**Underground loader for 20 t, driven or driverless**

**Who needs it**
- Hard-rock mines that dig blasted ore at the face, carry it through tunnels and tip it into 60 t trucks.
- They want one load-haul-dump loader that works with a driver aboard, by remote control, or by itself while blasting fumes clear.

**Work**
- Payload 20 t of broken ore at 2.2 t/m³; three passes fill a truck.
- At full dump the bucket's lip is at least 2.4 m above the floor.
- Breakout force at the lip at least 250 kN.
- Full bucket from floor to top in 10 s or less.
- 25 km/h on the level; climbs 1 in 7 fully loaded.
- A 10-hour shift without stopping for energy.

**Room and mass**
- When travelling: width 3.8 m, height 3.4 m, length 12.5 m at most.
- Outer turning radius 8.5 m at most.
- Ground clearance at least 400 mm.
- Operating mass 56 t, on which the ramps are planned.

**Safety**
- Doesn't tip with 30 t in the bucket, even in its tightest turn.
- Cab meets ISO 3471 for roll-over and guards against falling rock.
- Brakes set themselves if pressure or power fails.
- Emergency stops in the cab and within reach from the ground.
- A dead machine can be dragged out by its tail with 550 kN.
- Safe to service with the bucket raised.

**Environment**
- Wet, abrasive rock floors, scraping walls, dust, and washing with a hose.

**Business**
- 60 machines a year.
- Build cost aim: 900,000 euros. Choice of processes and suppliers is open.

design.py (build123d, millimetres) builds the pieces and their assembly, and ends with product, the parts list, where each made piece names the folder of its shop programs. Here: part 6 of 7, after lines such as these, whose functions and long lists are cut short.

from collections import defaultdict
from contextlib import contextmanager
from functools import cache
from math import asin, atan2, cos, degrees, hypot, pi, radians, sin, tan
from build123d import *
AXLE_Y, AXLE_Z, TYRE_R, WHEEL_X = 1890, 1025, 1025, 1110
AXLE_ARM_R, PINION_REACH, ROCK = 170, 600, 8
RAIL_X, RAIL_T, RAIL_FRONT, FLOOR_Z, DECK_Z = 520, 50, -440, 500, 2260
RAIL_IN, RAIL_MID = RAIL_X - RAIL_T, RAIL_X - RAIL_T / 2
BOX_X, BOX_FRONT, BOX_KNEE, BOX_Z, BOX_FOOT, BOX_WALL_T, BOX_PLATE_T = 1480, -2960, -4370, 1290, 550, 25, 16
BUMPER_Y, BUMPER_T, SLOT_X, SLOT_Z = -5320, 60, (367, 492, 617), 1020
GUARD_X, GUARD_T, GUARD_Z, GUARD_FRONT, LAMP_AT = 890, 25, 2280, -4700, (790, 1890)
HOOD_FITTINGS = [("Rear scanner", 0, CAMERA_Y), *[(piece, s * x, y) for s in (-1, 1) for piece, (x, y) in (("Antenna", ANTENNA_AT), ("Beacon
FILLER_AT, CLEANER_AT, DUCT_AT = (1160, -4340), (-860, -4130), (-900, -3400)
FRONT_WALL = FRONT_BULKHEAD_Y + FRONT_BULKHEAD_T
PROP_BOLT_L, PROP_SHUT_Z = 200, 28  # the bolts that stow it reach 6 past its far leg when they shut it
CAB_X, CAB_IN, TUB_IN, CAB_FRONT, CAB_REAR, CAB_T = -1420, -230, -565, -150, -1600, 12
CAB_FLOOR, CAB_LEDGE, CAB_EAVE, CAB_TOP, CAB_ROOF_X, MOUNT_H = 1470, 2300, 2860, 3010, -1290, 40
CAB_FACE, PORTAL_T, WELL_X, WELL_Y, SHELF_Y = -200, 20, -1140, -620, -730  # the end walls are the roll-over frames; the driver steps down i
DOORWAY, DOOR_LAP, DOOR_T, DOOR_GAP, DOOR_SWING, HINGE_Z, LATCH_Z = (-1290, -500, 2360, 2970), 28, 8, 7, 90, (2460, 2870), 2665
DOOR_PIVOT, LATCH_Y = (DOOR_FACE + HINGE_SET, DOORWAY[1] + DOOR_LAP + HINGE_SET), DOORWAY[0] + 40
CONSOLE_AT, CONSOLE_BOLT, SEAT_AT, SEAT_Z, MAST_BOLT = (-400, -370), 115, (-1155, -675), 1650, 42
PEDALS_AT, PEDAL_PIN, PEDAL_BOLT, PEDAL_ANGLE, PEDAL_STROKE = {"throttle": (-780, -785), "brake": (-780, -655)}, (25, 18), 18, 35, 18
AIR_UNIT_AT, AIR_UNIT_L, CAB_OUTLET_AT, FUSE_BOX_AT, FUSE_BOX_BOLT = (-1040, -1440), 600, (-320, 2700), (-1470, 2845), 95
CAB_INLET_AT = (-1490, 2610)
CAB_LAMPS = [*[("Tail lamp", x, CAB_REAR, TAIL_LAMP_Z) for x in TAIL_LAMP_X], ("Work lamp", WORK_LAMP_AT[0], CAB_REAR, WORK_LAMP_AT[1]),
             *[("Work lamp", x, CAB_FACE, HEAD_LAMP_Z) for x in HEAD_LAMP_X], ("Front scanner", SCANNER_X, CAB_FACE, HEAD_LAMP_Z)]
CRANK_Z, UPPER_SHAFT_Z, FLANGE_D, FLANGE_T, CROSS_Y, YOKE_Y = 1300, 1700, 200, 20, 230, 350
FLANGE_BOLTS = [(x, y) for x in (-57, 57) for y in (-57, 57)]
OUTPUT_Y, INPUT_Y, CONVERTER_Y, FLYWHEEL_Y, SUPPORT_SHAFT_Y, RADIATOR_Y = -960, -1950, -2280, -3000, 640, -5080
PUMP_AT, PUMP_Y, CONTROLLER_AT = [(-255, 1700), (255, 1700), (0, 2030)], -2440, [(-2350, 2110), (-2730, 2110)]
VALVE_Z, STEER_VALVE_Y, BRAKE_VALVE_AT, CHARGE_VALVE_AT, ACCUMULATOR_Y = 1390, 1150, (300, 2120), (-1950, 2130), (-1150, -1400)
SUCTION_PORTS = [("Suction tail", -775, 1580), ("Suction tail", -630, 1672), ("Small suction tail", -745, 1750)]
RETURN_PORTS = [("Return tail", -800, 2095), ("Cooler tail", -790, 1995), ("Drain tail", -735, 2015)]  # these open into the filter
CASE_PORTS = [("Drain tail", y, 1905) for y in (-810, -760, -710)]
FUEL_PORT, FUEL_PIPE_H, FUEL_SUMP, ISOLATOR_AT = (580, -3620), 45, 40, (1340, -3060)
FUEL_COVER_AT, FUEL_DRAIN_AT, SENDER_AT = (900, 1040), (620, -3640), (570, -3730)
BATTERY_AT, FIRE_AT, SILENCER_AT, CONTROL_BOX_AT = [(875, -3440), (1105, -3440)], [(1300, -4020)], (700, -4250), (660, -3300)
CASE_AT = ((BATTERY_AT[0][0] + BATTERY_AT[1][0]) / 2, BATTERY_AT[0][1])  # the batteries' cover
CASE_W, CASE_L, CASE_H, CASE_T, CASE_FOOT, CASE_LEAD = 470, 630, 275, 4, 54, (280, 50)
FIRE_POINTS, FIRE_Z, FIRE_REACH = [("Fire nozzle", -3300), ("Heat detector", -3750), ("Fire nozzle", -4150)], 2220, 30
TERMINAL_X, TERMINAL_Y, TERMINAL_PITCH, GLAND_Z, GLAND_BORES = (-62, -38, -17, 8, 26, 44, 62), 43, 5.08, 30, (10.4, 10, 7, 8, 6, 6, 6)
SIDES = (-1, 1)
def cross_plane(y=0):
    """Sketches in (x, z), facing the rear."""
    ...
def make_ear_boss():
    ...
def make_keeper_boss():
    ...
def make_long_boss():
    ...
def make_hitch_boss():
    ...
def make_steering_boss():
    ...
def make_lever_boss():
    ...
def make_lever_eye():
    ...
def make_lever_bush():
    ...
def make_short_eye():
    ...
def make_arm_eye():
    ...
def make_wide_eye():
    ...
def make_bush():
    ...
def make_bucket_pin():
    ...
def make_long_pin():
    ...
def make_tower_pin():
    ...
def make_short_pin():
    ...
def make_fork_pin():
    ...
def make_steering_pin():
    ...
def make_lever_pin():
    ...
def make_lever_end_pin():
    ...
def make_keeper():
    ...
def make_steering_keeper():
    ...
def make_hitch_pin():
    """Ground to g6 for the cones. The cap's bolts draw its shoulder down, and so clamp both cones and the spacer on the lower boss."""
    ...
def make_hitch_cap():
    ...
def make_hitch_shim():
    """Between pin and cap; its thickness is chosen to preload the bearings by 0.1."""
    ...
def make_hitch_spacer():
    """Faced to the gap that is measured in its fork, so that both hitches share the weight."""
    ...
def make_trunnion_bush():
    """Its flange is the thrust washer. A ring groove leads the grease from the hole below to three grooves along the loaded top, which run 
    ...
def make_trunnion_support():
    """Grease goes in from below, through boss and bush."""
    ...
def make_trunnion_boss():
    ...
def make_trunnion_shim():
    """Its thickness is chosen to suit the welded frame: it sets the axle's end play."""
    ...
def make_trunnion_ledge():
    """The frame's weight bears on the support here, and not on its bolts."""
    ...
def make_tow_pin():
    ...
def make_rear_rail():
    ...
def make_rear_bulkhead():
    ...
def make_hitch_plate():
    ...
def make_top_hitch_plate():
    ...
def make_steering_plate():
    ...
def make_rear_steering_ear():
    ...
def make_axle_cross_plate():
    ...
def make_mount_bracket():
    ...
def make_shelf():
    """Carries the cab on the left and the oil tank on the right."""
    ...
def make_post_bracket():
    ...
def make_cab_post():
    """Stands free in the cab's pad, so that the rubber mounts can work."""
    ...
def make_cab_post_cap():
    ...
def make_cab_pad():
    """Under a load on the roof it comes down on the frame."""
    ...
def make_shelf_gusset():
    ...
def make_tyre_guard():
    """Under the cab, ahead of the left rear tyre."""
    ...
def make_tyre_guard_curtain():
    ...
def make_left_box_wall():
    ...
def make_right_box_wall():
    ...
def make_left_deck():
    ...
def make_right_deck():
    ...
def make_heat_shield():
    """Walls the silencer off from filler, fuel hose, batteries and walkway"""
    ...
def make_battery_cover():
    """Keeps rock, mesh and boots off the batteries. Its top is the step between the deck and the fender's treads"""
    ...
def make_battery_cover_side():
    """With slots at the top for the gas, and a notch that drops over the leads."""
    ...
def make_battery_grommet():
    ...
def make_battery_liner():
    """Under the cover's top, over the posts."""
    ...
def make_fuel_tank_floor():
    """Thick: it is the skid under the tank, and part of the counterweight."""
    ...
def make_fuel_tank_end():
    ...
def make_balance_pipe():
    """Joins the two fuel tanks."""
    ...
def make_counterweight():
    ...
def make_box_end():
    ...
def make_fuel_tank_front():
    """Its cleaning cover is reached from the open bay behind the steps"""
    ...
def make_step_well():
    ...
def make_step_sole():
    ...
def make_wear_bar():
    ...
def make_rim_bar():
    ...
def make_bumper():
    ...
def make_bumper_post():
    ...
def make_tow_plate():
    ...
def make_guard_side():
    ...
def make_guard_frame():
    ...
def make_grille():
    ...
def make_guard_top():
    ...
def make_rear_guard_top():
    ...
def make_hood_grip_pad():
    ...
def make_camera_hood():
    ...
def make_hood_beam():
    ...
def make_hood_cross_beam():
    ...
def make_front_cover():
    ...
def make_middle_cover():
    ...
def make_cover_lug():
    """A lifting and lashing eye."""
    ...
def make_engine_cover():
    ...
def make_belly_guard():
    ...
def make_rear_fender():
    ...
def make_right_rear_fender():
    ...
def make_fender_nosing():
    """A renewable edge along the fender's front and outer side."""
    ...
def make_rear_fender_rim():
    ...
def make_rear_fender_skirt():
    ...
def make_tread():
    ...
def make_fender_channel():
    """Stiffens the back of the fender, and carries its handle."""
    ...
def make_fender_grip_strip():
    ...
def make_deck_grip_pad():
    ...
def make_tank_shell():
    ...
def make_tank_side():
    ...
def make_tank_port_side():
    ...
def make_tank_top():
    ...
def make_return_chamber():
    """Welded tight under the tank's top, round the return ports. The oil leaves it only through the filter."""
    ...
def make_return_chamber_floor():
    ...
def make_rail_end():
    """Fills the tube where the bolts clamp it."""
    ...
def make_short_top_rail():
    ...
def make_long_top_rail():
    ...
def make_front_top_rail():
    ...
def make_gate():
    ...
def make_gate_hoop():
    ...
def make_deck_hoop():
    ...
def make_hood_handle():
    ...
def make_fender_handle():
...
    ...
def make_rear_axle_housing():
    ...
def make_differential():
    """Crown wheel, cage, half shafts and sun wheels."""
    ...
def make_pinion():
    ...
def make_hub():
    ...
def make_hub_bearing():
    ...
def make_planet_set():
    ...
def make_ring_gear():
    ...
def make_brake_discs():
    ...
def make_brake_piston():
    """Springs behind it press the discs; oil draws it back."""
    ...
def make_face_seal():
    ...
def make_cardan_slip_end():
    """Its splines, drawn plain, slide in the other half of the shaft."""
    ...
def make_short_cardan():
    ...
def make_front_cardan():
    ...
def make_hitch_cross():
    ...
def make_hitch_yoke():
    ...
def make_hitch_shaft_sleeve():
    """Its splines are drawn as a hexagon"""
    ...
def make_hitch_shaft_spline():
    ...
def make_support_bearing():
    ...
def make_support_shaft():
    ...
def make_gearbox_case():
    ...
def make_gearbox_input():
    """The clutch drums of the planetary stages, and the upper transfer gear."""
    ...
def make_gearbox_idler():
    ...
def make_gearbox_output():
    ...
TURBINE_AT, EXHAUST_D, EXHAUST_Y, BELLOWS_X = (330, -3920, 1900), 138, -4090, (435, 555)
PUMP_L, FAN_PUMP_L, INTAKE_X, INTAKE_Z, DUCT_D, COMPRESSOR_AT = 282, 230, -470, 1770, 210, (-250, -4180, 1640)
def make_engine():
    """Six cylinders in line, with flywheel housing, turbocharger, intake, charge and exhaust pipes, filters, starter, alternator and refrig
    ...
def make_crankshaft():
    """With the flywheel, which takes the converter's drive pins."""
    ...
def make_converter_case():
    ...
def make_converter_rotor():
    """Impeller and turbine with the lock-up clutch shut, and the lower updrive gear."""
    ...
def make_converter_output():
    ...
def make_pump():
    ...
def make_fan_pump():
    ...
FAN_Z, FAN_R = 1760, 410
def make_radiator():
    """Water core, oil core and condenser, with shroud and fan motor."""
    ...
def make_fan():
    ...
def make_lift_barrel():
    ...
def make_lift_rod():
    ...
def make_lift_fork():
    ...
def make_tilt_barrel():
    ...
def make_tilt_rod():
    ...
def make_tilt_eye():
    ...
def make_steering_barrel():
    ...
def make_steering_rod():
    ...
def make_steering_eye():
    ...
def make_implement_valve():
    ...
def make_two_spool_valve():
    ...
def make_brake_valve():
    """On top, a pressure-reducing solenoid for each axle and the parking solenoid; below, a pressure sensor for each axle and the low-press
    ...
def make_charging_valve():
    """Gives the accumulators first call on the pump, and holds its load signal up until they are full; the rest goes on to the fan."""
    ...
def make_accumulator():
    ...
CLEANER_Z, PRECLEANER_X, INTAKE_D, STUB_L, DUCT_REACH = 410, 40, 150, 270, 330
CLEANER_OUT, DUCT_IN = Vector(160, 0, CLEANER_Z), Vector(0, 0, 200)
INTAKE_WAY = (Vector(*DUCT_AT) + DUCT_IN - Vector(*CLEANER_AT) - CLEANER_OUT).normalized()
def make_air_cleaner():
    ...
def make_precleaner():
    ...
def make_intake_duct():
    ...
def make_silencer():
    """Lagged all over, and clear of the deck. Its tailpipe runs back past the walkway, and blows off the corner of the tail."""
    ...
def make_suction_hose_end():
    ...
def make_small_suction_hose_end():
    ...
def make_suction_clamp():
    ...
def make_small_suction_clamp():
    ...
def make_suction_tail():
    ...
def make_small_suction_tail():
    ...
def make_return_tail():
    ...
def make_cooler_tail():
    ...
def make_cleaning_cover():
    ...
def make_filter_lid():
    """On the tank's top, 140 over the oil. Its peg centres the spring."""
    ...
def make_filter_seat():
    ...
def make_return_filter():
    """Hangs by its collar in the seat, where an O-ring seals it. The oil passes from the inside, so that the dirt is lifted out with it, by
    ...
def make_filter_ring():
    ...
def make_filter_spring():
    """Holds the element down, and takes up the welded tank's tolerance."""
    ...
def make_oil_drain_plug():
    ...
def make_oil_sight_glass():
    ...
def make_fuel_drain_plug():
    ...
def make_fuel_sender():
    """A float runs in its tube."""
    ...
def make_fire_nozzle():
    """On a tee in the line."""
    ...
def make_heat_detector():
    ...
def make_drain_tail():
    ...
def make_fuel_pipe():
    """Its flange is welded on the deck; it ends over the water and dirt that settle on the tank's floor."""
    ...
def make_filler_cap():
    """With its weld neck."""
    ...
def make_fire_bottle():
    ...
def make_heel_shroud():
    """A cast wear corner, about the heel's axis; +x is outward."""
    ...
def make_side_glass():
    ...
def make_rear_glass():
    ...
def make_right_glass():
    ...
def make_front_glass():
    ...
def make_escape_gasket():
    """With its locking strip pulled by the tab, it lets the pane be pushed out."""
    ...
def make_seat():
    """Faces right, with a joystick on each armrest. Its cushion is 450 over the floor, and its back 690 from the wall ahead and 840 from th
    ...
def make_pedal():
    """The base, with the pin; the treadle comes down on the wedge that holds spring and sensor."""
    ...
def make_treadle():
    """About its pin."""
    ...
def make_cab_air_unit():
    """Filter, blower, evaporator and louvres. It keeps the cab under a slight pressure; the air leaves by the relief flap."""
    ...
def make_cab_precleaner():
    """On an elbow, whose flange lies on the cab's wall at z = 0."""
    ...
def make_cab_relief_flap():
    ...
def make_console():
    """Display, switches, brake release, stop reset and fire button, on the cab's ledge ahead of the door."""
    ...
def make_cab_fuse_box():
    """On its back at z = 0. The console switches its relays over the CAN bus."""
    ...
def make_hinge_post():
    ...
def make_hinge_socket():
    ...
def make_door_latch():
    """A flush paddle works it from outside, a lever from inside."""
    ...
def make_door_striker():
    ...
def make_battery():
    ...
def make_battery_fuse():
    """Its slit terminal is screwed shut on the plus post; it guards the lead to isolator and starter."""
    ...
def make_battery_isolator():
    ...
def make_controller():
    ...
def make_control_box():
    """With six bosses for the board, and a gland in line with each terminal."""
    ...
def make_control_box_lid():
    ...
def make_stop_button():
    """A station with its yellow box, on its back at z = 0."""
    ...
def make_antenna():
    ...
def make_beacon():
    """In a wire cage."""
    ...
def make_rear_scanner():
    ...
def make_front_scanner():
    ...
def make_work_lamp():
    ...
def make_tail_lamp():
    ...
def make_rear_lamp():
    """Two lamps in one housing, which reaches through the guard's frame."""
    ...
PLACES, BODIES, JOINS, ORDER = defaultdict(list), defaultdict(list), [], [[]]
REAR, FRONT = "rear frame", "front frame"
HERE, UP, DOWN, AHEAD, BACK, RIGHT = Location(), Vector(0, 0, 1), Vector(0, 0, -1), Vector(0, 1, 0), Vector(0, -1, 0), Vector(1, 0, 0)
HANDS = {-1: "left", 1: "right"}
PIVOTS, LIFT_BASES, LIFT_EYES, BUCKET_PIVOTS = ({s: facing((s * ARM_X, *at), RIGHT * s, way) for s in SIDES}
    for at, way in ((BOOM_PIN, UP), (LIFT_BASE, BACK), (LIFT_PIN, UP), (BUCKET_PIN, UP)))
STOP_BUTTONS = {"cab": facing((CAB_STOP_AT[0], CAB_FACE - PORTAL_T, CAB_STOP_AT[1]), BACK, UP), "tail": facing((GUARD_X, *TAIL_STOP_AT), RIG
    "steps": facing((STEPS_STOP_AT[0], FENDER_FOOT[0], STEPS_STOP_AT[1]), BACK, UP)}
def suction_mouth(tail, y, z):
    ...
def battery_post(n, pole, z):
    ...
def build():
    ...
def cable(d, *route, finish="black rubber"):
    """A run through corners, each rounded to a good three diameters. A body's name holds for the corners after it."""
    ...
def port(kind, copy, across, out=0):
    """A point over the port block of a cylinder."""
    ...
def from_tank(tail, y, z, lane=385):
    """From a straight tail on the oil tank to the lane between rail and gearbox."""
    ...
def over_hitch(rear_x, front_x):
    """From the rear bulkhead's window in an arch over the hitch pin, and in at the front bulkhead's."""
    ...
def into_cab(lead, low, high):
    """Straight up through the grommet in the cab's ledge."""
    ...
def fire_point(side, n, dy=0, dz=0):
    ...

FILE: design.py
def hoses():
    pump, fan_pump, valve, steering = PUMP_Y + PUMP_L, PUMP_Y + FAN_PUMP_L, FRONT_WALL + 180, FLOOR_Z + 170
    low, middle, high = (suction_mouth(*at) for at in SUCTION_PORTS)
    core, air_unit = RADIATOR_Y + 130, AIR_UNIT_AT[0] + AIR_UNIT_L / 2
    charging = lambda dy, dz, out: [(100 + x - RAIL_IN, CHARGE_VALVE_AT[0] + dy, CHARGE_VALVE_AT[1] + dz) for x in (0, out)]
    cleaner, duct = Vector(*CLEANER_AT, BOX_Z) + CLEANER_OUT, Vector(*DUCT_AT, BOX_Z) + DUCT_IN
    runs = [
        cable(50, REAR, high, (high.X, -1790, high.Z), (45, -2010, 2030), (45, fan_pump, 2030)),
        cable(76, REAR, middle, (middle.X, -1760, middle.Z), (295, -2020, 1675), (295, pump, 1675)),
        cable(76, REAR, low, (low.X, -1780, low.Z), (330, -2230, 1385), (-255, -2230, 1385), (-255, -2230, 1632)),
        cable(38, REAR, (-295, pump, 1730), (-295, -1990, 1730), (-150, -1820, 2125), *over_hitch(-150, -200), (-200, 590, 1900), (-200, 590, VALVE_Z + 110)),
        cable(60, REAR, *from_tank(*RETURN_PORTS[0]), (80, -800, 2125), *over_hitch(80, 200), (200, 610, 1900), (200, 610, VALVE_Z + 110)),
        cable(38, REAR, (205, pump, 1735), (205, -2020, 1735), (200, -1880, 2190), (-75, -1300, 2200), (-75, -900, 2125), *over_hitch(-75, -45),
        (-45, 520, 1900), (-45, 690, 1590), (-215, 830, 1440), (-215, 830, 1150),
              (-130, 830, 820), (-40, STEER_VALVE_Y, 820), (-40, STEER_VALVE_Y, steering)),
        cable(38, FRONT, (30, STEER_VALVE_Y, steering), (30, STEER_VALVE_Y, 820), (130, 780, 820), (195, 780, 1150), (195, 780, 1380), (195, valve, 1380)),  # carry-over
        cable(25, FRONT, (95, STEER_VALVE_Y, steering), (95, STEER_VALVE_Y, 780), (190, 880, 780), (235, 880, 1150), (190, 880, 1460), (190, valve, 1460)),  # return
        cable(22, REAR, (270, -660, 2058), *from_tank(*RETURN_PORTS[2], 270)[::-1]),
        cable(22, REAR, (-45, fan_pump, 2070), (-45, -1985, 2070), *charging(-35, -30, 120)[::-1]),
        cable(16, REAR, *charging(35, 30, 170), (-45, -1880, 2235), (340, -1500, 2235), (340, -800, 2185), (340, -660, 2185)),  # to the accumulators, by the brake valve
        cable(8, REAR, *charging(0, 0, 240), (-60, -2100, 2140), (-60, -2260, 2140), (-60, -2260, 2098)),  # load signal
        cable(8, REAR, *charging(35, -30, 40), (-330, -1915, 2030), (-200, -2300, 2030), (-85, -2300, 2030)),  # drain
        cable(22, REAR, *charging(-35, 30, 100), (-270, -2150, 2160), (-375, -2350, 2160), (-375, -4580, 2160), (-35, -4600, FAN_Z),
            (-35, RADIATOR_Y + 325, FAN_Z)),
        cable(34, REAR, (35, RADIATOR_Y + 325, FAN_Z), (35, -4560, FAN_Z), (600, -4560, 1500), (600, core, 1500)),  # from the fan's motor into the oil cooler
        cable(34, REAR, (-520, core, 1890), (-520, -4680, 1890), (-325, -4500, 1890), (-325, -4350, 2170), (-325, -2950, 2170), (300, -2600, 2170),
            (300, -2000, 2170), (285, -1600, 1995), (285, -790, 1995), from_tank(*RETURN_PORTS[1])[0]),
        cable(22, REAR, (305, -2330, 1768), (305, -2330, 1905), *from_tank(*CASE_PORTS[0], 305)[::-1]),  # the pumps' case drains
        cable(22, REAR, (-255, -2270, 1768), (-255, -2270, 1870), (280, -2270, 1870), (280, -2050, 1905), *from_tank(*CASE_PORTS[1], 280)[::-1]),
        cable(22, REAR, (85, -2300, 2030), (255, -2300, 2030), (255, -2050, 1905), *from_tank(*CASE_PORTS[2], 255)[::-1]),
        cable(12, REAR, (-315, -4330, 1640), (-400, -4330, 1640), (-400, -4600, 1700), (-560, -4780, 1700), (-560, core, 1700)),  # refrigerant
        cable(12, REAR, (-640, core, 1600), (-640, -4700, 1600), (-450, -4500, 1600), (-450, -1900, 1600), *into_cab("liquid", 1600, 2440), (air_unit, -1375, 2440)),
        cable(16, REAR, (-315, -4230, 1640), (-430, -4230, 1640), (-430, -1450, 1640), *into_cab("gas", 1680, 2400), (air_unit, -1360, 2400)),
        cable(50, REAR, (CAB_IN - CAB_T, *CAB_INLET_AT), (-400, *CAB_INLET_AT), (-600, CAB_INLET_AT[0], 2420), (air_unit, CAB_INLET_AT[0], 2420)),  # the cab's fresh air
        cable(16, REAR, (FIRE_AT[0][0] - 25, FIRE_AT[0][1], 1865), (1130, FIRE_AT[0][1], 1865), (1130, -3950, 1330), (1000, -3830, 1330), (560, -3830, 1330), (560, -3830, 2060),
            fire_point(1, 2, 150, -160), fire_point(1, 2, 150), fire_point(1, 2, 12), finish="stainless steel"),  # the fire line
        cable(16, REAR, fire_point(1, 2, -12), fire_point(1, 2, -100), fire_point(-1, 2, -100), fire_point(-1, 2, -12), finish="stainless steel"),
        cable(16, REAR, fire_point(-1, 2, 12), fire_point(-1, 1, 0, -45), fire_point(-1, 0, -12), finish="stainless steel"),
        cable(16, REAR, fire_point(-1, 0, 12), fire_point(-1, 0, 100), fire_point(1, 0, 100), fire_point(1, 0, 12), finish="stainless steel"),
        cable(16, REAR, (230, -660, 2180), (230, -730, 2180), (25, -730, 2180), (25, -580, 2125), *over_hitch(25, 25), (25, 480, 1900), (20, 700, 1700),
            (20, 720, 1560), (0, AXLE_Y, 1560), (0, AXLE_Y, AXLE_Z + 300)),
        cable(16, REAR, (190, -660, 2060), (190, -730, 2060), (190, -1000, 2060), (220, -1700, 2060), (345, -1960, 1950), (440, -1960, 1760),
            (440, -AXLE_Y, 1500), "rear axle", (400, -AXLE_Y, 1330), (400, -AXLE_Y, AXLE_Z + AXLE_ARM_R)),
        *[cable(12, REAR, (RAIL_IN - 78, y, 1830), (RAIL_IN - 78, y, 1785), (x, y + 100, 1785), (x, -930, 1785), (x, -930, 2030), (x - 80, -720, 2058),
            (x - 80, -660, 2058)) for y, x in zip(ACCUMULATOR_Y, (425, 452))],
    ]
    for n, s in enumerate(SIDES):
        for across, x, z, out in ((22, 150, 1340, 170), (-22, 100, 1305, 250)):
            runs.append(cable(38, FRONT, (s * x, valve, z), (s * x, 900 + out, z), f"{HANDS[s]} lift barrel", port("Lift", n, -s * across, out),
                port("Lift", n, -s * across)))
        for across, y, x in ((20, -25, 190), (-20, 25, 160)):
            top = port("Steering", n, -s * across, 130 + y)
            runs.append(cable(19, FRONT, (s * 130, STEER_VALVE_Y + y, 600), (s * (x + 50), STEER_VALVE_Y + y, 600), (s * x, STEER_VALVE_Y + y, 760),
                (s * x, STEER_VALVE_Y + y, top.Z), f"{HANDS[s]} steering barrel", top, port("Steering", n, -s * across)))
        runs.append(cable(46, FRONT, (s * 50, valve, 1460), (s * 50, 1380, 1460), (s * 50, 1520, 1800), "tilt barrel", port("Tilt", 0, s * 25, 200),
            port("Tilt", 0, s * 25)))
        runs.append(cable(50, REAR, (s * 560, RADIATOR_Y + 130, 1700 + s * 250), (s * 560, -4690, 1700 + s * 250), (s * 120, -4620, 1780 + s * 200),
            (s * 120, -4420, 1780 + s * 200)))  # coolant
        runs.append(cable(16, REAR, (s * FUEL_PORT[0], FUEL_PORT[1], BOX_Z + FUEL_PIPE_H), (s * FUEL_PORT[0], FUEL_PORT[1], 1520), (s * 190, FUEL_PORT[1], 1540)))  # fuel: out of the left tank, back into the right
        runs.append(cable(32, REAR, (s * 70, PUMP_Y, 1520), (s * 70, -1861, 1520)))  # gearbox oil, to and from the converter
        runs.append(cable(25, REAR, (-249, -2800, CRANK_Z + 20 * s), (-400, -2800, 1340 + 20 * s), (-400, -3290, 1310 + 20 * s), (-270, -3290, 1310 + 20 * s)))  # and on to the engine's oil cooler
    return runs + [
        cable(INTAKE_D, REAR, cleaner + INTAKE_WAY * STUB_L, duct - INTAKE_WAY * STUB_L),
        cable(DUCT_D, REAR, (DUCT_AT[0] + DUCT_REACH, DUCT_AT[1], INTAKE_Z), (INTAKE_X, DUCT_AT[1], INTAKE_Z)),
        cable(EXHAUST_D, REAR, *[(x, EXHAUST_Y, TURBINE_AT[2]) for x in BELLOWS_X], finish="stainless steel"),  # flexible, as the engine moves on its mounts
    ]


def wires():
    def terminal(n, pin=0.5):
        """From a terminal of the board out through its gland."""
        y, z = CONTROL_BOX_AT[1] - TERMINAL_X[n] - pin * TERMINAL_PITCH, BOX_Z + GLAND_Z
        return [REAR, (CONTROL_BOX_AT[0] - TERMINAL_Y, y, z), (545 - 22 * n, y, z)]

    def rise(start, z):
        return [*start, (*start[-1][:2], z)]

    def plug(side, which, offset, z):
        """Up into a controller's plug."""
        x, y = side * (RAIL_IN - 54), CONTROLLER_AT[which][0] + offset
        return [(x, y, z), (x, y, CONTROLLER_AT[which][1] - 85)]

    def from_post(start, aside, x, z=CASE_LEAD[1]):
        """Forward over the battery, down, and out through the notch in the cover's side."""
        y = CASE_AT[1] + CASE_LEAD[0]
        return [start, (start.X + aside, y, start.Z + 20), (start.X + aside, y, BOX_Z + z), (x, y, BOX_Z + z)]

    def to_console(n):
        """Under the edge of the ledge, past the doorway."""
        x, y, z = TUB_IN - CAB_T - 10, CONSOLE_AT[1] - 90 + 22 * n, 2240 - 18 * n
        return [(x, -1225 - 20 * n, 2375), (x, -1080 - 20 * n, z), (x, y, z), (x, y, 2345), (console, y, 2345)]

    def to_floor(n, z):
        """From the console down the wall, between step and toe box."""
        y = CONSOLE_AT[1] + 20 + 20 * n
        return [(console, y, 2345), (-610, y, 2345), (-610, y, 2160), (-584, -550 + 15 * n, 1990), (-584, -550 + 15 * n, z)]

    post = lambda n, pole: battery_post(n, pole, 227)
    fuse = lambda dy, dz, out: [(CAB_IN - CAB_T - 60 - x, FUSE_BOX_AT[0] + dy, FUSE_BOX_AT[1] + dz) for x in (0, out)]
    button = lambda name, dx, drop=90: [(STOP_BUTTONS[name] * Pos(dx, -v, 30)).position for v in (drop, 36)]
    to_tail = lambda d: [(640 + d, -3480, 1440), (640 + d, -3790 + d, 1305), (990 + d, -3790 + d, 1305), (990 + d, -4650, 1305), (920 + d, -4700, 1305),
        *button("tail", -d, 195)]
    isolator = Vector(*ISOLATOR_AT, BOX_Z + 50)
    to_cab = lambda lead, d: [*into_cab(lead, 1860 + d, 2345), (-1400, HARNESS_LEADS[lead][1], 2335), (-1400, -1150, 2320 + d),
        (-1400, CAB_FACE - PORTAL_T - 30, 2200 + d), *button("cab", -d, 100 - d)]
    console, valve = CONSOLE_AT[0] - 90, FRONT_WALL + 180
    runs = [
        cable(14, REAR, post(0, 1) + RIGHT * 9.5, post(1, -1) - RIGHT * 9.5),
        cable(14, REAR, *from_post(post(1, 1) + Vector(-20, 27), -90, isolator.X), isolator + BACK * 45, finish="red plastic"),
        cable(14, REAR, isolator + Vector(-55, 22, 0), (600, isolator.Y + 22, isolator.Z), (560, -3060, 1700), (400, -3085, 1700), (-335, -3085, 1700),
            (-335, -3250, 1700), (-335, -3250, 1420), (-335, FLYWHEEL_Y - 370, 1420), finish="red plastic"),
        cable(14, REAR, *from_post(post(0, -1) + AHEAD * 9.5, 60, 680), (680, -3160, 1640), (590, -3215, 1640), (190, -3215, 1640)),
        cable(5, *rise(terminal(0, 0), 1400), (600, -3082, 1400), (1180, -3082, 1400), (1200, -3082, isolator.Z), isolator + Vector(-55, -22, 0),
            finish="red plastic"),
        cable(5, *rise(terminal(0, 1), 1420), (600, -3130, 1420), (725, -3130, 1420), *from_post(post(0, -1) - RIGHT * 35, 0, 725, CASE_LEAD[1] + 18)[::-1], post(0, -1) - RIGHT * 9.5),
        cable(6, REAR, isolator + Vector(-55, 0, 15), (620, isolator.Y, 1355), (585, -3030, 1725), (-395, -3030, 1725), (-395, -1500, 1725), *into_cab("feed", 1725, 2520),
            *fuse(45, -50, 50)[::-1], finish="red plastic"),
        cable(6, REAR, (-190, -3195, 1660), (-400, -3195, 1655), (-400, -1900, 1670), (-329, -1500, 1700), *into_cab("earth", 1700, 2540), *fuse(45, -25, 35)[::-1]),
        cable(10, *rise(terminal(1), 1800), (440, -3050, 1800), *plug(1, 1, -85, 1800)),
        cable(7, *rise(terminal(2), 1820), (330, -3100, 1820), (-330, -3100, 1820), *plug(-1, 0, -55, 1900)),
        cable(8, *rise(terminal(3), 1860), (380, -3000, 1860), *plug(1, 0, -55, 1860)),
        cable(6, *rise(terminal(4), 1745), (300, -3130, 1745), (-300, -3130, 1745), (-410, -2900, 1800), (-275, -1400, 1800), (-275, -1309, 1800),
            *into_cab("reset", 1800, 2400), (-360, -1265, 2400), *to_console(1)),
        cable(6, *rise(terminal(5), 1440), *to_tail(8)),
        cable(6, REAR, *to_tail(-8)[::-1], (645, -2996, 1440), *button("steps", -12, 70)),
        cable(6, REAR, *button("steps", 12)[::-1], (625, -2996, 1420), (625, -2996, 1670), (360, -3130, 1670), (-360, -3130, 1670), (-455, -2996, 1720),
            (-455, -1290, 1720), *to_cab("stop out", 12)),
        cable(6, *rise(terminal(6), 1770), (300, -3130, 1770), (-300, -3130, 1770), (-440, -2900, 1850), (-440, -1270, 1850), *to_cab("stop back", -12)),
        cable(5, REAR, *[(CAB_IN - CAB_T - 12, LATCH_Y - 60, z) for z in (LATCH_Z - 30, 2470)], (-400, -1290, 2470), *to_console(2)),  # door switch
        cable(5, REAR, *fuse(45, 0, 70), (-420, -1310, 2490), *to_console(3)),
        *[cable(5, REAR, *to_floor(n, 1486), (x - 45 - 15 * n, -550 + 15 * n, 1486), (x - 45 - 15 * n, y, 1486), (x - 20, y, 1486))
            for n, (x, y) in enumerate(reversed(PEDALS_AT.values()))],
        cable(8, REAR, *fuse(20, -50, 130), (-480, -1420, 2380), (AIR_UNIT_AT[0] + AIR_UNIT_L / 2, -1420, 2380)),
        *[cable(5, REAR, *[(s * SENDER_AT[0], SENDER_AT[1], z) for z in (BOX_Z + 30, 1570)], (s * 490, -3600, 1570), (s * 490, -3000, 1570), (s * 416, -2900, 1570),
            *plug(s, 1, 60, 1570)) for s in SIDES],  # fuel level
        cable(6, REAR, *plug(-1, 1, 20, 1915)[::-1], (-445, -2780, 1915), (-436, -2960, 1915), (-436, -3100, 2130), (-436, -3400, FIRE_Z + 20), fire_point(-1, 1, 100, 20),
            fire_point(-1, 1, 12)),  # heat detectors and release valve
        cable(6, REAR, fire_point(-1, 1, -12), fire_point(-1, 1, -60), fire_point(1, 1, -60), fire_point(1, 1, -12)),
        cable(6, REAR, fire_point(1, 1, 0, -12), fire_point(1, 1, 0, -140), (590, -3830, 2080), (590, -3830, 1360), (1010, -3830, 1360), (1110, -3900, 1360), (1110, -3900, 1875),
            (FIRE_AT[0][0], -3900, 1875), (FIRE_AT[0][0], FIRE_AT[0][1] + 25, 1875)),
        *[cable(10, REAR, *plug(s, 1, 80, 1960)[::-1], *plug(s, 0, -85, 1960)) for s in SIDES],
        cable(10, REAR, *plug(1, 1, 40, 1940)[::-1], (300, -2800, 1940), (-300, -2800, 1940), *plug(-1, 1, 40, 1940)),
        cable(12, REAR, *plug(-1, 1, -35, 1700)[::-1], (-300, -3210, 1620), (-190, -3210, 1620)),
        cable(6, REAR, *plug(-1, 1, -15, 1880)[::-1], (-450, -3050, 1980), (-450, -4600, 1980), (0, -4640, FAN_Z + 45), (0, RADIATOR_Y + 325, FAN_Z + 45)),
        cable(10, REAR, *plug(1, 0, -25, 1940)[::-1], (-100, -2375, 1940), (-100, -1800, 2030), (-100, -1650, 2030)),  # gearbox valves
        cable(8, REAR, *plug(1, 0, 30, 1950)[::-1], (410, -1800, 2000), (410, -1600, 2235), (385, -720, 2235), (385, -720, 2140), (385, -660, 2140)),
        cable(16, REAR, *plug(1, 0, 70, 1900)[::-1], (200, -1960, 2080), (-20, -1750, 2125), *over_hitch(-20, 0), (0, 480, 1900), (0, 740, 1720),
            (0, 780, 1400), (0, valve, 1400)),
        cable(8, FRONT, (-200, valve, 1440), (-200, 765, 1440), (-170, 765, 700), (-100, 1020, 620), (-100, STEER_VALVE_Y - 75, 620)),
        cable(6, FRONT, (-200, valve, 1480), (-200, 680, 1480), (-250, 760, 1480), (-250, 1120, 1480), "left lift barrel",
            port("Lift", 0, 0, 100) + (port("Lift", 0, 0) - LIFT_BASES[-1].position) * 0.15, port("Lift", 0, 0) + UP * 26 + AHEAD * 16),
        cable(6, FRONT, (-15, valve, 1485), (-15, 1250, 1485), "tilt barrel", port("Tilt", 0, 0, 150) - UP * 27 - AHEAD * 12,
            port("Tilt", 0, 0) - UP * 27 - AHEAD * 12),
        cable(6, FRONT, (-170, valve, 1400), (-170, 900, 1400), (-300, 1000, 1150), "left steering barrel", port("Steering", 0, 0, 80) + BACK * 30,
            port("Steering", 0, 0) + BACK * 30),
        cable(14, REAR, *plug(-1, 0, 70, 1960)[::-1], (-290, -1500, 1960), *into_cab("console", 1960, 2375), (-400, -1225, 2375), *to_console(0)),
        cable(8, REAR, *to_floor(2, 1500), (-860, -520, 1500), (-980, -560, SEAT_Z + 90), (-980, SEAT_AT[1], SEAT_Z + 90), (SEAT_AT[0] + 95, SEAT_AT[1], SEAT_Z + 90)),
    ]
    for n, (piece, x, y, z) in enumerate(CAB_LAMPS):
        start = [(x, CONSOLE_AT[1], 2345) for x in (CONSOLE_AT[0] + 90, CAB_IN - CAB_T - 12)] if piece == "Front scanner" else fuse(15 * n - 25, 45, 30 + 10 * n)
        corner, high = y + (55 + 8 * (n % 3)) * (-1 if y == CAB_FACE else 1), CAB_TOP - CAB_T - 4 * (1 + n // 2)
        runs.append(cable(6, REAR, *rise(start, high), (start[-1][0], corner, high), *[(x, corner, high)] * (abs(x - start[-1][0]) > 40), (x, corner, z), (x, y, z)))
    for s in SIDES:  # both keep to the engine's cold side
        z = 2025 + 15 * s
        runs.append(cable(8, REAR, *plug(s, 1, -65, 1990)[::-1], (s * 330, -2930, 1990), (-465, -3000, z), (-465, -4690, z), (s * LAMP_AT[0], -4720, z),
            (s * LAMP_AT[0], -5150, LAMP_AT[1]), (s * LAMP_AT[0], BUMPER_Y + 70, LAMP_AT[1])))
    for n, (_, x, y) in enumerate(HOOD_FITTINGS):
        lane = -380 - 10 * n
        runs.append(cable(6, REAR, *plug(-1, 1, -50 - 9 * n, 2000)[::-1], (lane, -3000, 2070), (lane, -4765, 2070), (lane, -4765, 2255), (x, y + 90, 2255),
            (x, y, 2255), (x, y, GUARD_Z + 12)))
    return runs


def copies(piece, shape):
    return [place * shape for place in PLACES[piece]]


if __name__ == "__main__":
    build()
    assembly = Compound(children=[
        *copies("Rear bulkhead", make_rear_bulkhead()),  # Rear bulkhead
        *copies("Rear rail", make_rear_rail()),  # Rear rail
        *copies("Axle cross plate", make_axle_cross_plate()),  # Axle cross plate
        *copies("Trunnion ledge", make_trunnion_ledge()),  # Trunnion ledge
        *copies("Balance pipe", make_balance_pipe()),  # Balance pipe
        *copies("Counterweight", make_counterweight()),  # Counterweight
        *copies("Tow plate", make_tow_plate()),  # Tow plate
        *copies("Tow pin", make_tow_pin()),  # Tow pin
        *copies("Steering plate", make_steering_plate()),  # Steering plate
        *copies("Hitch plate", make_hitch_plate()),  # Hitch plate
        *copies("Top hitch plate", make_top_hitch_plate()),  # Top hitch plate
        *copies("Hitch boss", make_hitch_boss()),  # Hitch boss
        *copies("Ear boss", make_ear_boss()),  # Ear boss
        *copies("Lock lug", make_lock_lug()),  # Lock lug
        *copies("Rear steering ear", make_rear_steering_ear()),  # Rear steering ear
        *copies("Steering boss", make_steering_boss()),  # Steering boss
        *copies("Mount bracket", make_mount_bracket()),  # Mount bracket
        *copies("Bumper", make_bumper()),  # Bumper
        *copies("Box end", make_box_end()),  # Box end
        *copies("Fuel tank front", make_fuel_tank_front()),  # Fuel tank front
        *copies("Fuel tank floor", make_fuel_tank_floor()),  # Fuel tank floor
        *copies("Fuel tank end", make_fuel_tank_end()),  # Fuel tank end
        *copies("Left deck", make_left_deck()),  # Left deck
        *copies("Blind nut", make_blind_nut()),  # Blind nut
        *copies("Fuel pipe", make_fuel_pipe()),  # Fuel pipe
        *copies("Bumper post", make_bumper_post()),  # Bumper post
        *copies("Left box wall", make_left_box_wall()),  # Left box wall
        *copies("Step well", make_step_well()),  # Step well
        *copies("Step sole", make_step_sole()),  # Step sole
        *copies("Wear bar", make_wear_bar()),  # Wear bar
        *copies("Rim bar", make_rim_bar()),  # Rim bar
        *copies("Filler cap", make_filler_cap()),  # Filler cap
        *copies("Guard side", make_guard_side()),  # Guard side
        *copies("Deck hoop plate", make_deck_hoop_plate()),  # Deck hoop plate
        *copies("Deck hoop", make_deck_hoop()),  # Deck hoop
        *copies("Rear fender", make_rear_fender()),  # Rear fender
        *copies("Rear fender rim", make_rear_fender_rim()),  # Rear fender rim
        *copies("Tread", make_tread()),  # Tread
        *copies("Fender channel", make_fender_channel()),  # Fender channel
        *copies("Fender handle", make_fender_handle()),  # Fender handle
        *copies("Hoop foot", make_hoop_foot()),  # Hoop foot
        *copies("Gate hoop", make_gate_hoop()),  # Gate hoop
        *copies("Rail hinge", make_rail_hinge()),  # Rail hinge
        *copies("Shelf", make_shelf()),  # Shelf
        *copies("Shelf gusset", make_shelf_gusset()),  # Shelf gusset
        *copies("Tyre guard", make_tyre_guard()),  # Tyre guard
        *copies("Tyre guard curtain", make_tyre_guard_curtain()),  # Tyre guard curtain
        *copies("Right deck", make_right_deck()),  # Right deck
        *copies("Right box wall", make_right_box_wall()),  # Right box wall
        *copies("Right rear fender", make_right_rear_fender()),  # Right rear fender
        *copies("Cab post", make_cab_post()),  # Cab post
        *copies("Post bracket", make_post_bracket()),  # Post bracket
        *copies("Guard frame", make_guard_frame()),  # Guard frame
        *copies("Hood cross beam", make_hood_cross_beam()),  # Hood cross beam
        *copies("Hood beam", make_hood_beam()),  # Hood beam
        *copies("Grab handle", make_grab_handle()),  # Grab handle
        *copies("Tank shell", make_tank_shell()),  # Tank shell
        *copies("Tank port side", make_tank_port_side()),  # Tank port side
        *copies("Tank side", make_tank_side()),  # Tank side
        *copies("Tank top", make_tank_top()),  # Tank top
        *copies("Return chamber", make_return_chamber()),  # Return chamber
        *copies("Return chamber floor", make_return_chamber_floor()),  # Return chamber floor
        *copies("Filter seat", make_filter_seat()),  # Filter seat
        *copies("Suction tail", make_suction_tail()),  # Suction tail
        *copies("Small suction tail", make_small_suction_tail()),  # Small suction tail
        *copies("Return tail", make_return_tail()),  # Return tail
        *copies("Cooler tail", make_cooler_tail()),  # Cooler tail
        *copies("Drain tail", make_drain_tail()),  # Drain tail
        *copies("Suction hose end", make_suction_hose_end()),  # Suction hose end
        *copies("Small suction hose end", make_small_suction_hose_end()),  # Small suction hose end
        *copies("Suction clamp", make_suction_clamp()),  # Suction clamp
        *copies("Small suction clamp", make_small_suction_clamp()),  # Small suction clamp
        *copies("Rail post", make_rail_post()),  # Rail post
        *copies("Short knee rail", make_short_knee_rail()),  # Short knee rail
        *copies("Toe board", make_toe_board()),  # Toe board
        *copies("Long knee rail", make_long_knee_rail()),  # Long knee rail
        *copies("Long toe board", make_long_toe_board()),  # Long toe board
        *copies("Front knee rail", make_front_knee_rail()),  # Front knee rail
        *copies("Front toe board", make_front_toe_board()),  # Front toe board
        *copies("Rear axle housing", make_rear_axle_housing()),  # Rear axle housing
        *copies("Differential", make_differential()),  # Differential
        *copies("Pinion", make_pinion()),  # Pinion
        *copies("Hub", make_hub()),  # Hub
        *copies("Planet set", make_planet_set()),  # Planet set
        *copies("Brake discs", make_brake_discs()),  # Brake discs
        *copies("Hub bearing", make_hub_bearing()),  # Hub bearing
        *copies("Ring gear", make_ring_gear()),  # Ring gear
        *copies("Brake piston", make_brake_piston()),  # Brake piston
        *copies("Face seal", make_face_seal()),  # Face seal
        *copies("Trunnion support", make_trunnion_support()),  # Trunnion support
        *copies("Trunnion boss", make_trunnion_boss()),  # Trunnion boss
        *copies("Trunnion bush", make_trunnion_bush()),  # Trunnion bush
        *copies("Thrust seal", make_thrust_seal()),  # Thrust seal
        *copies("Trunnion seal", make_trunnion_seal()),  # Trunnion seal
        *copies("Grease nipple", make_grease_nipple()),  # Grease nipple
        *copies("Large grease nipple", make_large_grease_nipple()),  # Large grease nipple
        *copies("Trunnion shim", make_trunnion_shim()),  # Trunnion shim
        *copies("Bolt M24x110", make_bolt(24, 110)),  # Bolt M24x110
        *copies("Front bulkhead", make_front_bulkhead()),  # Front bulkhead
        *copies("Tongue core", make_tongue_core()),  # Tongue core
        *copies("Tongue", make_tongue()),  # Tongue
        *copies("Tower girder", make_tower_girder()),  # Tower girder
        *copies("Tower deck", make_tower_deck()),  # Tower deck
        *copies("Tilt ear", make_tilt_ear()),  # Tilt ear
        *copies("Keeper boss", make_keeper_boss()),  # Keeper boss
        *copies("Tower web", make_tower_web()),  # Tower web
        *copies("Front belly", make_front_belly()),  # Front belly
        *copies("Steering web", make_steering_web()),  # Steering web
        *copies("Steering stop", make_steering_stop()),  # Steering stop
        *copies("Inner tower", make_inner_tower()),  # Inner tower
        *copies("Tower rib", make_tower_rib()),  # Tower rib
        *copies("Front side", make_front_side()),  # Front side
        *copies("Front steering ear", make_front_steering_ear()),  # Front steering ear
        *copies("Axle pad", make_axle_pad()),  # Axle pad
        *copies("Boom stop", make_boom_stop()),  # Boom stop
        *copies("Left wheel guard", make_left_wheel_guard()),  # Left wheel guard
        *copies("Wheel guard rim", make_wheel_guard_rim()),  # Wheel guard rim
        *copies("Guard channel", make_guard_channel()),  # Guard channel
        *copies("Right wheel guard", make_right_wheel_guard()),  # Right wheel guard
        *copies("Two-spool valve", make_two_spool_valve()),  # Two-spool valve
        *copies("Bolt M12x55", make_bolt(12, 55)),  # Bolt M12x55
        *copies("Support bearing", make_support_bearing()),  # Support bearing
        *copies("Support shaft", make_support_shaft()),  # Support shaft
        *copies("Bolt M16x55", make_bolt(16, 55)),  # Bolt M16x55
        *copies("Front cardan", make_front_cardan()),  # Front cardan
        *copies("Cardan slip end", make_cardan_slip_end()),  # Cardan slip end
        *copies("Bolt M16x40", make_bolt(16, 40)),  # Bolt M16x40
        *copies("Front axle housing", make_front_axle_housing()),  # Front axle housing
        *copies("Bolt M24x80", make_bolt(24, 80)),  # Bolt M24x80
        *copies("Axle chock", make_axle_chock()),  # Axle chock
        *copies("Bearing cup", make_bearing_cup()),  # Bearing cup
        *copies("Bearing cone", make_bearing_cone()),  # Bearing cone
        *copies("Hitch seal", make_hitch_seal()),  # Hitch seal
        *copies("Hitch spacer", make_hitch_spacer()),  # Hitch spacer
        *copies("Front hose guard", make_front_hose_guard()),  # Front hose guard
        *copies("Implement valve", make_implement_valve()),  # Implement valve
        *copies("Bolt M16x90", make_bolt(16, 90)),  # Bolt M16x90
        *copies("Steering barrel", make_steering_barrel()),  # Steering barrel
        *copies("Steering rod", make_steering_rod()),  # Steering rod
        *copies("Steering eye", make_steering_eye()),  # Steering eye
        *copies("Steering pin", make_steering_pin()),  # Steering pin
        *copies("Steering keeper", make_steering_keeper()),  # Steering keeper
        *copies("Bolt M12x35", make_bolt(12, 35)),  # Bolt M12x35
        *copies("Boom prop", make_boom_prop()),  # Boom prop
        *copies("Bolt M16x200", make_bolt(16, PROP_BOLT_L)),  # Bolt M16x200
        *copies("Mud flap", make_mud_flap()),  # Mud flap
        *copies("Bolt M10x40", make_bolt(10, 40)),  # Bolt M10x40
        *copies("Wheel guard lip", make_wheel_guard_lip()),  # Wheel guard lip
        *copies("Large washer", make_large_washer()),  # Large washer
        *copies("Nut M10", make_nut()),  # Nut M10
        *copies("Wheel guard skirt", make_wheel_guard_skirt()),  # Wheel guard skirt
        *copies("Bolt M10x25", make_bolt(10, 25)),  # Bolt M10x25
        *copies("Hitch pin", make_hitch_pin()),  # Hitch pin
        *copies("Hitch shim", make_hitch_shim()),  # Hitch shim
        *copies("Hitch cap", make_hitch_cap()),  # Hitch cap
        *copies("Bolt M20x60", make_bolt(20, 60)),  # Bolt M20x60
        *copies("Engine mount foot", make_engine_mount_foot()),  # Engine mount foot
        *copies("Engine mount", make_engine_mount()),  # Engine mount
        *copies("Engine mount head", make_engine_mount_head()),  # Engine mount head
        *copies("Hitch yoke", make_hitch_yoke()),  # Hitch yoke
        *copies("Hitch cross", make_hitch_cross()),  # Hitch cross
        *copies("Hitch shaft sleeve", make_hitch_shaft_sleeve()),  # Hitch shaft sleeve
        *copies("Hitch shaft spline", make_hitch_shaft_spline()),  # Hitch shaft spline
        *copies("Gearbox case", make_gearbox_case()),  # Gearbox case
        *copies("Gearbox input", make_gearbox_input()),  # Gearbox input
        *copies("Gearbox idler", make_gearbox_idler()),  # Gearbox idler
        *copies("Gearbox output", make_gearbox_output()),  # Gearbox output
        *copies("Short cardan", make_short_cardan()),  # Short cardan
        *copies("Bolt M16x45", make_bolt(16, 45)),  # Bolt M16x45
        *copies("Bolt M12x65", make_bolt(12, 65)),  # Bolt M12x65
        *copies("Rear hose guard", make_rear_hose_guard()),  # Rear hose guard
        *copies("Engine", make_engine()),  # Engine
        *copies("Crankshaft", make_crankshaft()),  # Crankshaft
        *copies("Converter case", make_converter_case()),  # Converter case

        *copies("Converter rotor", make_converter_rotor()),  # Converter rotor
        *copies("Converter output", make_converter_output()),  # Converter output
        *copies("Bolt M10x35", make_bolt(10, 35)),  # Bolt M10x35
        *copies("Pump", make_pump()),  # Pump
        *copies("Bolt M16x50", make_bolt(16, 50)),  # Bolt M16x50
        *copies("Fan pump", make_fan_pump()),  # Fan pump
        *copies("Accumulator", make_accumulator()),  # Accumulator
        *copies("Brake valve", make_brake_valve()),  # Brake valve
        *copies("Charging valve", make_charging_valve()),  # Charging valve
        *copies("Bolt M12x40", make_bolt(12, 40)),  # Bolt M12x40
        *copies("Controller", make_controller()),  # Controller
        *copies("Bolt M12x30", make_bolt(12, 30)),  # Bolt M12x30
        *copies("Grille", make_grille()),  # Grille
        *copies("Rear lamp", make_rear_lamp()),  # Rear lamp
        *copies("Radiator", make_radiator()),  # Radiator
        *copies("Fan", make_fan()),  # Fan
        *copies("Hitch lock", make_hitch_lock()),  # Hitch lock
        *copies("Lock pin", make_lock_pin()),  # Lock pin
        *copies("Bolt M10x80", make_bolt(10, 80)),  # Bolt M10x80
        *copies("Air cleaner", make_air_cleaner()),  # Air cleaner
        *copies("Precleaner", make_precleaner()),  # Precleaner
        *copies("Silencer", make_silencer()),  # Silencer
        *copies("Heat shield", make_heat_shield()),  # Heat shield
        *copies("Intake duct", make_intake_duct()),  # Intake duct
        *copies("Battery isolator", make_battery_isolator()),  # Battery isolator
        *copies("Battery", make_battery()),  # Battery
        *copies("Battery fuse", make_battery_fuse()),  # Battery fuse
        *copies("Battery cover", make_battery_cover()),  # Battery cover
        *copies("Battery cover side", make_battery_cover_side()),  # Battery cover side
        *copies("Battery liner", make_battery_liner()),  # Battery liner
        *copies("Battery grommet", make_battery_grommet()),  # Battery grommet
        *copies("Fire bottle", make_fire_bottle()),  # Fire bottle
        *copies("Control box", make_control_box()),  # Control box
        *copies("Stop board", make_stop_board()),  # Stop board
        *copies("Board screw", make_board_screw()),  # Board screw
        *copies("Control box lid", make_control_box_lid()),  # Control box lid
        *copies("Fire nozzle", make_fire_nozzle()),  # Fire nozzle
        *copies("Heat detector", make_heat_detector()),  # Heat detector
        *copies("Return filter", make_return_filter()),  # Return filter
        *copies("Filter ring", make_filter_ring()),  # Filter ring
        *copies("Filter spring", make_filter_spring()),  # Filter spring
        *copies("Filter lid", make_filter_lid()),  # Filter lid
        *copies("Fuel drain plug", make_fuel_drain_plug()),  # Fuel drain plug
        *copies("Fuel sender", make_fuel_sender()),  # Fuel sender
        *copies("Cleaning cover", make_cleaning_cover()),  # Cleaning cover
        *copies("Oil drain plug", make_oil_drain_plug()),  # Oil drain plug
        *copies("Oil sight glass", make_oil_sight_glass()),  # Oil sight glass
        *copies("Stop button", make_stop_button()),  # Stop button
        *copies("Bolt M8x20", make_bolt(8, 20)),  # Bolt M8x20
        *copies("Fender grip strip", make_fender_grip_strip()),  # Fender grip strip
        *copies("Deck grip pad", make_deck_grip_pad()),  # Deck grip pad
        *copies("Lift barrel", make_lift_barrel()),  # Lift barrel
        *copies("Lift rod", make_lift_rod()),  # Lift rod
        *copies("Lift fork", make_lift_fork()),  # Lift fork
        *copies("Cross tube", make_cross_tube()),  # Cross tube
        *copies("Lever ear", make_lever_ear()),  # Lever ear
        *copies("Lever boss", make_lever_boss()),  # Lever boss
        *copies("Lever gusset", make_lever_gusset()),  # Lever gusset
        *copies("Lift arm", make_lift_arm()),  # Lift arm
        *copies("Arm pad", make_arm_pad()),  # Arm pad
        *copies("Arm box", make_arm_box()),  # Arm box
        *copies("Arm doubler", make_arm_doubler()),  # Arm doubler
        *copies("Arm boss", make_arm_boss()),  # Arm boss
        *copies("Arm eye", make_arm_eye()),  # Arm eye
        *copies("Short eye", make_short_eye()),  # Short eye
        *copies("Bush", make_bush()),  # Bush
        *copies("Pin seal", make_pin_seal()),  # Pin seal
        *copies("Tower pin", make_tower_pin()),  # Tower pin
        *copies("Keeper", make_keeper()),  # Keeper
        *copies("Bolt M16x35", make_bolt(16, 35)),  # Bolt M16x35
        *copies("Lever web", make_lever_web()),  # Lever web
        *copies("Lever side", make_lever_side()),  # Lever side
        *copies("Lever eye", make_lever_eye()),  # Lever eye
        *copies("Lever bush", make_lever_bush()),  # Lever bush
        *copies("Lever seal", make_lever_seal()),  # Lever seal
        *copies("Link", make_link()),  # Link
        *copies("Wide eye", make_wide_eye()),  # Wide eye
        *copies("Lever shim", make_lever_shim()),  # Lever shim
        *copies("Lever end pin", make_lever_end_pin()),  # Lever end pin
        *copies("Short pin", make_short_pin()),  # Short pin
        *copies("Tilt barrel", make_tilt_barrel()),  # Tilt barrel
        *copies("Tilt rod", make_tilt_rod()),  # Tilt rod
        *copies("Tilt eye", make_tilt_eye()),  # Tilt eye
        *copies("Tilt guard", make_tilt_guard()),  # Tilt guard
        *copies("Lever pin", make_lever_pin()),  # Lever pin
        *copies("Fork pin", make_fork_pin()),  # Fork pin
        *copies("Rubber mount foot", make_rubber_mount_foot()),  # Rubber mount foot
        *copies("Rubber mount", make_rubber_mount()),  # Rubber mount
        *copies("Rubber mount head", make_rubber_mount_head()),  # Rubber mount head
        *copies("Cab shell", make_cab_shell()),  # Cab shell
        *copies("Cab tub", make_cab_tub()),  # Cab tub
        *copies("Footwell floor", make_footwell_floor()),  # Footwell floor
        *copies("Footwell side", make_footwell_side()),  # Footwell side
        *copies("Seat plate", make_seat_plate()),  # Seat plate
        *copies("Cab front", make_cab_front()),  # Cab front
        *copies("Cab right wall", make_cab_right_wall()),  # Cab right wall
        *copies("Cab rear", make_cab_rear()),  # Cab rear
        *copies("Cab pad", make_cab_pad()),  # Cab pad
        *copies("Cab rib", make_cab_rib()),  # Cab rib
        *copies("Cab corner plate", make_cab_corner_plate()),  # Cab corner plate
        *copies("Cab corner block", make_cab_corner_block()),  # Cab corner block
        *copies("Cab step", make_cab_step()),  # Cab step
        *copies("Toe box", make_toe_box()),  # Toe box
        *copies("Toe box side", make_toe_box_side()),  # Toe box side
        *copies("Window surround", make_window_surround()),  # Window surround
        *copies("Door seal", make_door_seal()),  # Door seal
        *copies("Post seal", make_post_seal()),  # Post seal
        *copies("Door stop", make_door_stop()),  # Door stop
        *copies("Door striker", make_door_striker()),  # Door striker
        *copies("Door", make_door()),  # Door
        *copies("Door latch", make_door_latch()),  # Door latch
        *copies("Hinge post", make_hinge_post()),  # Hinge post
        *copies("Hinge socket", make_hinge_socket()),  # Hinge socket
        *copies("Side glass", make_side_glass()),  # Side glass
        *copies("Rear glass", make_rear_glass()),  # Rear glass
        *copies("Front glass", make_front_glass()),  # Front glass
        *copies("Escape gasket", make_escape_gasket()),  # Escape gasket
        *copies("Right glass", make_right_glass()),  # Right glass
        *copies("Side window frame", make_side_window_frame()),  # Side window frame
        *copies("Rear window frame", make_rear_window_frame()),  # Rear window frame
        *copies("Cab grommet", make_cab_grommet()),  # Cab grommet
        *copies("Cab apron", make_cab_apron()),  # Cab apron
        *copies("Cab sill", make_cab_sill()),  # Cab sill
        *copies("Tail lamp", make_tail_lamp()),  # Tail lamp
        *copies("Bolt M8x16", make_bolt(8, 16)),  # Bolt M8x16
        *copies("Work lamp", make_work_lamp()),  # Work lamp
        *copies("Front scanner", make_front_scanner()),  # Front scanner
        *copies("Cab precleaner", make_cab_precleaner()),  # Cab precleaner
        *copies("Bolt M16x30", make_bolt(16, 30)),  # Bolt M16x30
        *copies("Cab post cap", make_cab_post_cap()),  # Cab post cap
        *copies("Bolt M24x65", make_bolt(24, 65)),  # Bolt M24x65
        *copies("Seat", make_seat()),  # Seat
        *copies("Bolt M12x25", make_bolt(12, 25)),  # Bolt M12x25
        *copies("Pedal", make_pedal()),  # Pedal
        *copies("Treadle", make_treadle()),  # Treadle
        *copies("Cab air unit", make_cab_air_unit()),  # Cab air unit
        *copies("Console", make_console()),  # Console
        *copies("Cab fuse box", make_cab_fuse_box()),  # Cab fuse box
        *copies("Cab relief flap", make_cab_relief_flap()),  # Cab relief flap
        *copies("Cab roof", make_cab_roof()),  # Cab roof
        *copies("Lamp visor", make_lamp_visor()),  # Lamp visor
        *copies("Tyre", make_tyre()),  # Tyre
        *copies("Rim", make_rim()),  # Rim
        *copies("Bucket floor", make_bucket_floor()),  # Bucket floor
        *copies("Lip", make_lip()),  # Lip
        *copies("Edge segment", make_edge_segment()),  # Edge segment
        *copies("Recess wall", make_recess_wall()),  # Recess wall
        *copies("Floor rib", make_floor_rib()),  # Floor rib
        *copies("Ear bridge", make_ear_bridge()),  # Ear bridge
        *copies("Bucket ear", make_bucket_ear()),  # Bucket ear
        *copies("Spill guard", make_spill_guard()),  # Spill guard
        *copies("Bucket stop", make_bucket_stop()),  # Bucket stop
        *copies("Cheek", make_cheek()),  # Cheek
        *copies("Long boss", make_long_boss()),  # Long boss
        *copies("Heel plate", make_heel_plate()),  # Heel plate
        *copies("Heel wear strip", make_heel_wear_strip()),  # Heel wear strip
        *copies("Short heel wear strip", make_short_heel_wear_strip()),  # Short heel wear strip
        *copies("Wear strip", make_wear_strip()),  # Wear strip
        *copies("Short wear strip", make_short_wear_strip()),  # Short wear strip
        *copies("Bucket side", make_bucket_side()),  # Bucket side
        *copies("Side cutter", make_side_cutter()),  # Side cutter
        *copies("Top wear strip", make_top_wear_strip()),  # Top wear strip
        *copies("Short top wear strip", make_short_top_wear_strip()),  # Short top wear strip
        *copies("Corner wear plate", make_corner_wear_plate()),  # Corner wear plate
        *copies("Heel shroud", make_heel_shroud()),  # Heel shroud
        *copies("Long pin", make_long_pin()),  # Long pin
        *copies("Bucket pin", make_bucket_pin()),  # Bucket pin
        *copies("Cheek cover", make_cheek_cover()),  # Cheek cover
        *copies("Belly guard", make_belly_guard()),  # Belly guard
        *copies("Middle cover", make_middle_cover()),  # Middle cover
        *copies("Cover lug", make_cover_lug()),  # Cover lug
        *copies("Front cover", make_front_cover()),  # Front cover
        *copies("Engine cover", make_engine_cover()),  # Engine cover
        *copies("Guard top", make_guard_top()),  # Guard top
        *copies("Hood handle", make_hood_handle()),  # Hood handle
        *copies("Antenna", make_antenna()),  # Antenna
        *copies("Bolt M8x25", make_bolt(8, 25)),  # Bolt M8x25
        *copies("Beacon", make_beacon()),  # Beacon
        *copies("Rear guard top", make_rear_guard_top()),  # Rear guard top
        *copies("Camera hood", make_camera_hood()),  # Camera hood
        *copies("Rear scanner", make_rear_scanner()),  # Rear scanner
        *copies("Hood grip pad", make_hood_grip_pad()),  # Hood grip pad
        *copies("Fender nosing", make_fender_nosing()),  # Fender nosing
        *copies("Bolt M10x16", make_bolt(10, 16)),  # Bolt M10x16
        *copies("Rear fender skirt", make_rear_fender_skirt()),  # Rear fender skirt
        *copies("Short top rail", make_short_top_rail()),  # Short top rail
        *copies("Rail end", make_rail_end()),  # Rail end
        *copies("Bolt M10x60", make_bolt(10, 60)),  # Bolt M10x60
        *copies("Long top rail", make_long_top_rail()),  # Long top rail
        *copies("Front top rail", make_front_top_rail()),  # Front top rail
        *copies("Gate", make_gate()),  # Gate
        *copies("Gate bar", make_gate_bar()),  # Gate bar
    ])

    YELLOW, STEEL, WEAR = "#e3a81c paint", "structural steel S355", "wear steel 450 HB"

    def made(names, material=STEEL, finish=YELLOW):
        return {name: {"folder": name.lower().replace(" ", "_"), "material": material, "finish": finish} for name in names.split(", ")}

    def bought(sold_as, kilograms, finish=YELLOW, material="steel", **finishes):
        """One unit as it is sold, with the mass of each of its parts."""
        return {name: {"bought": sold_as, "material": material, "finish": finishes.get(name.replace(" ", "_"), finish), "grams": round(kg * 1000),
            **({"threads": THREADS[name]} if name in THREADS else {})} for name, kg in kilograms.items()}

    def tapped(d, plane, centres, depth):
        pitch = {3: 0.5, 8: 1.25, 10: 1.5, 12: 1.75, 16: 2, 24: 3}[d]
        return [{"male": False, "d": d, "pitch": pitch, "from": plane.from_local_coords((u, v, 0)), "to": plane.from_local_coords((u, v, -depth))}
            for u, v in centres]

    flange_threads = lambda *faces: [t for y, way in faces for t in tapped(16, cross_plane(y), FLANGE_BOLTS, -way * FLANGE_T)]
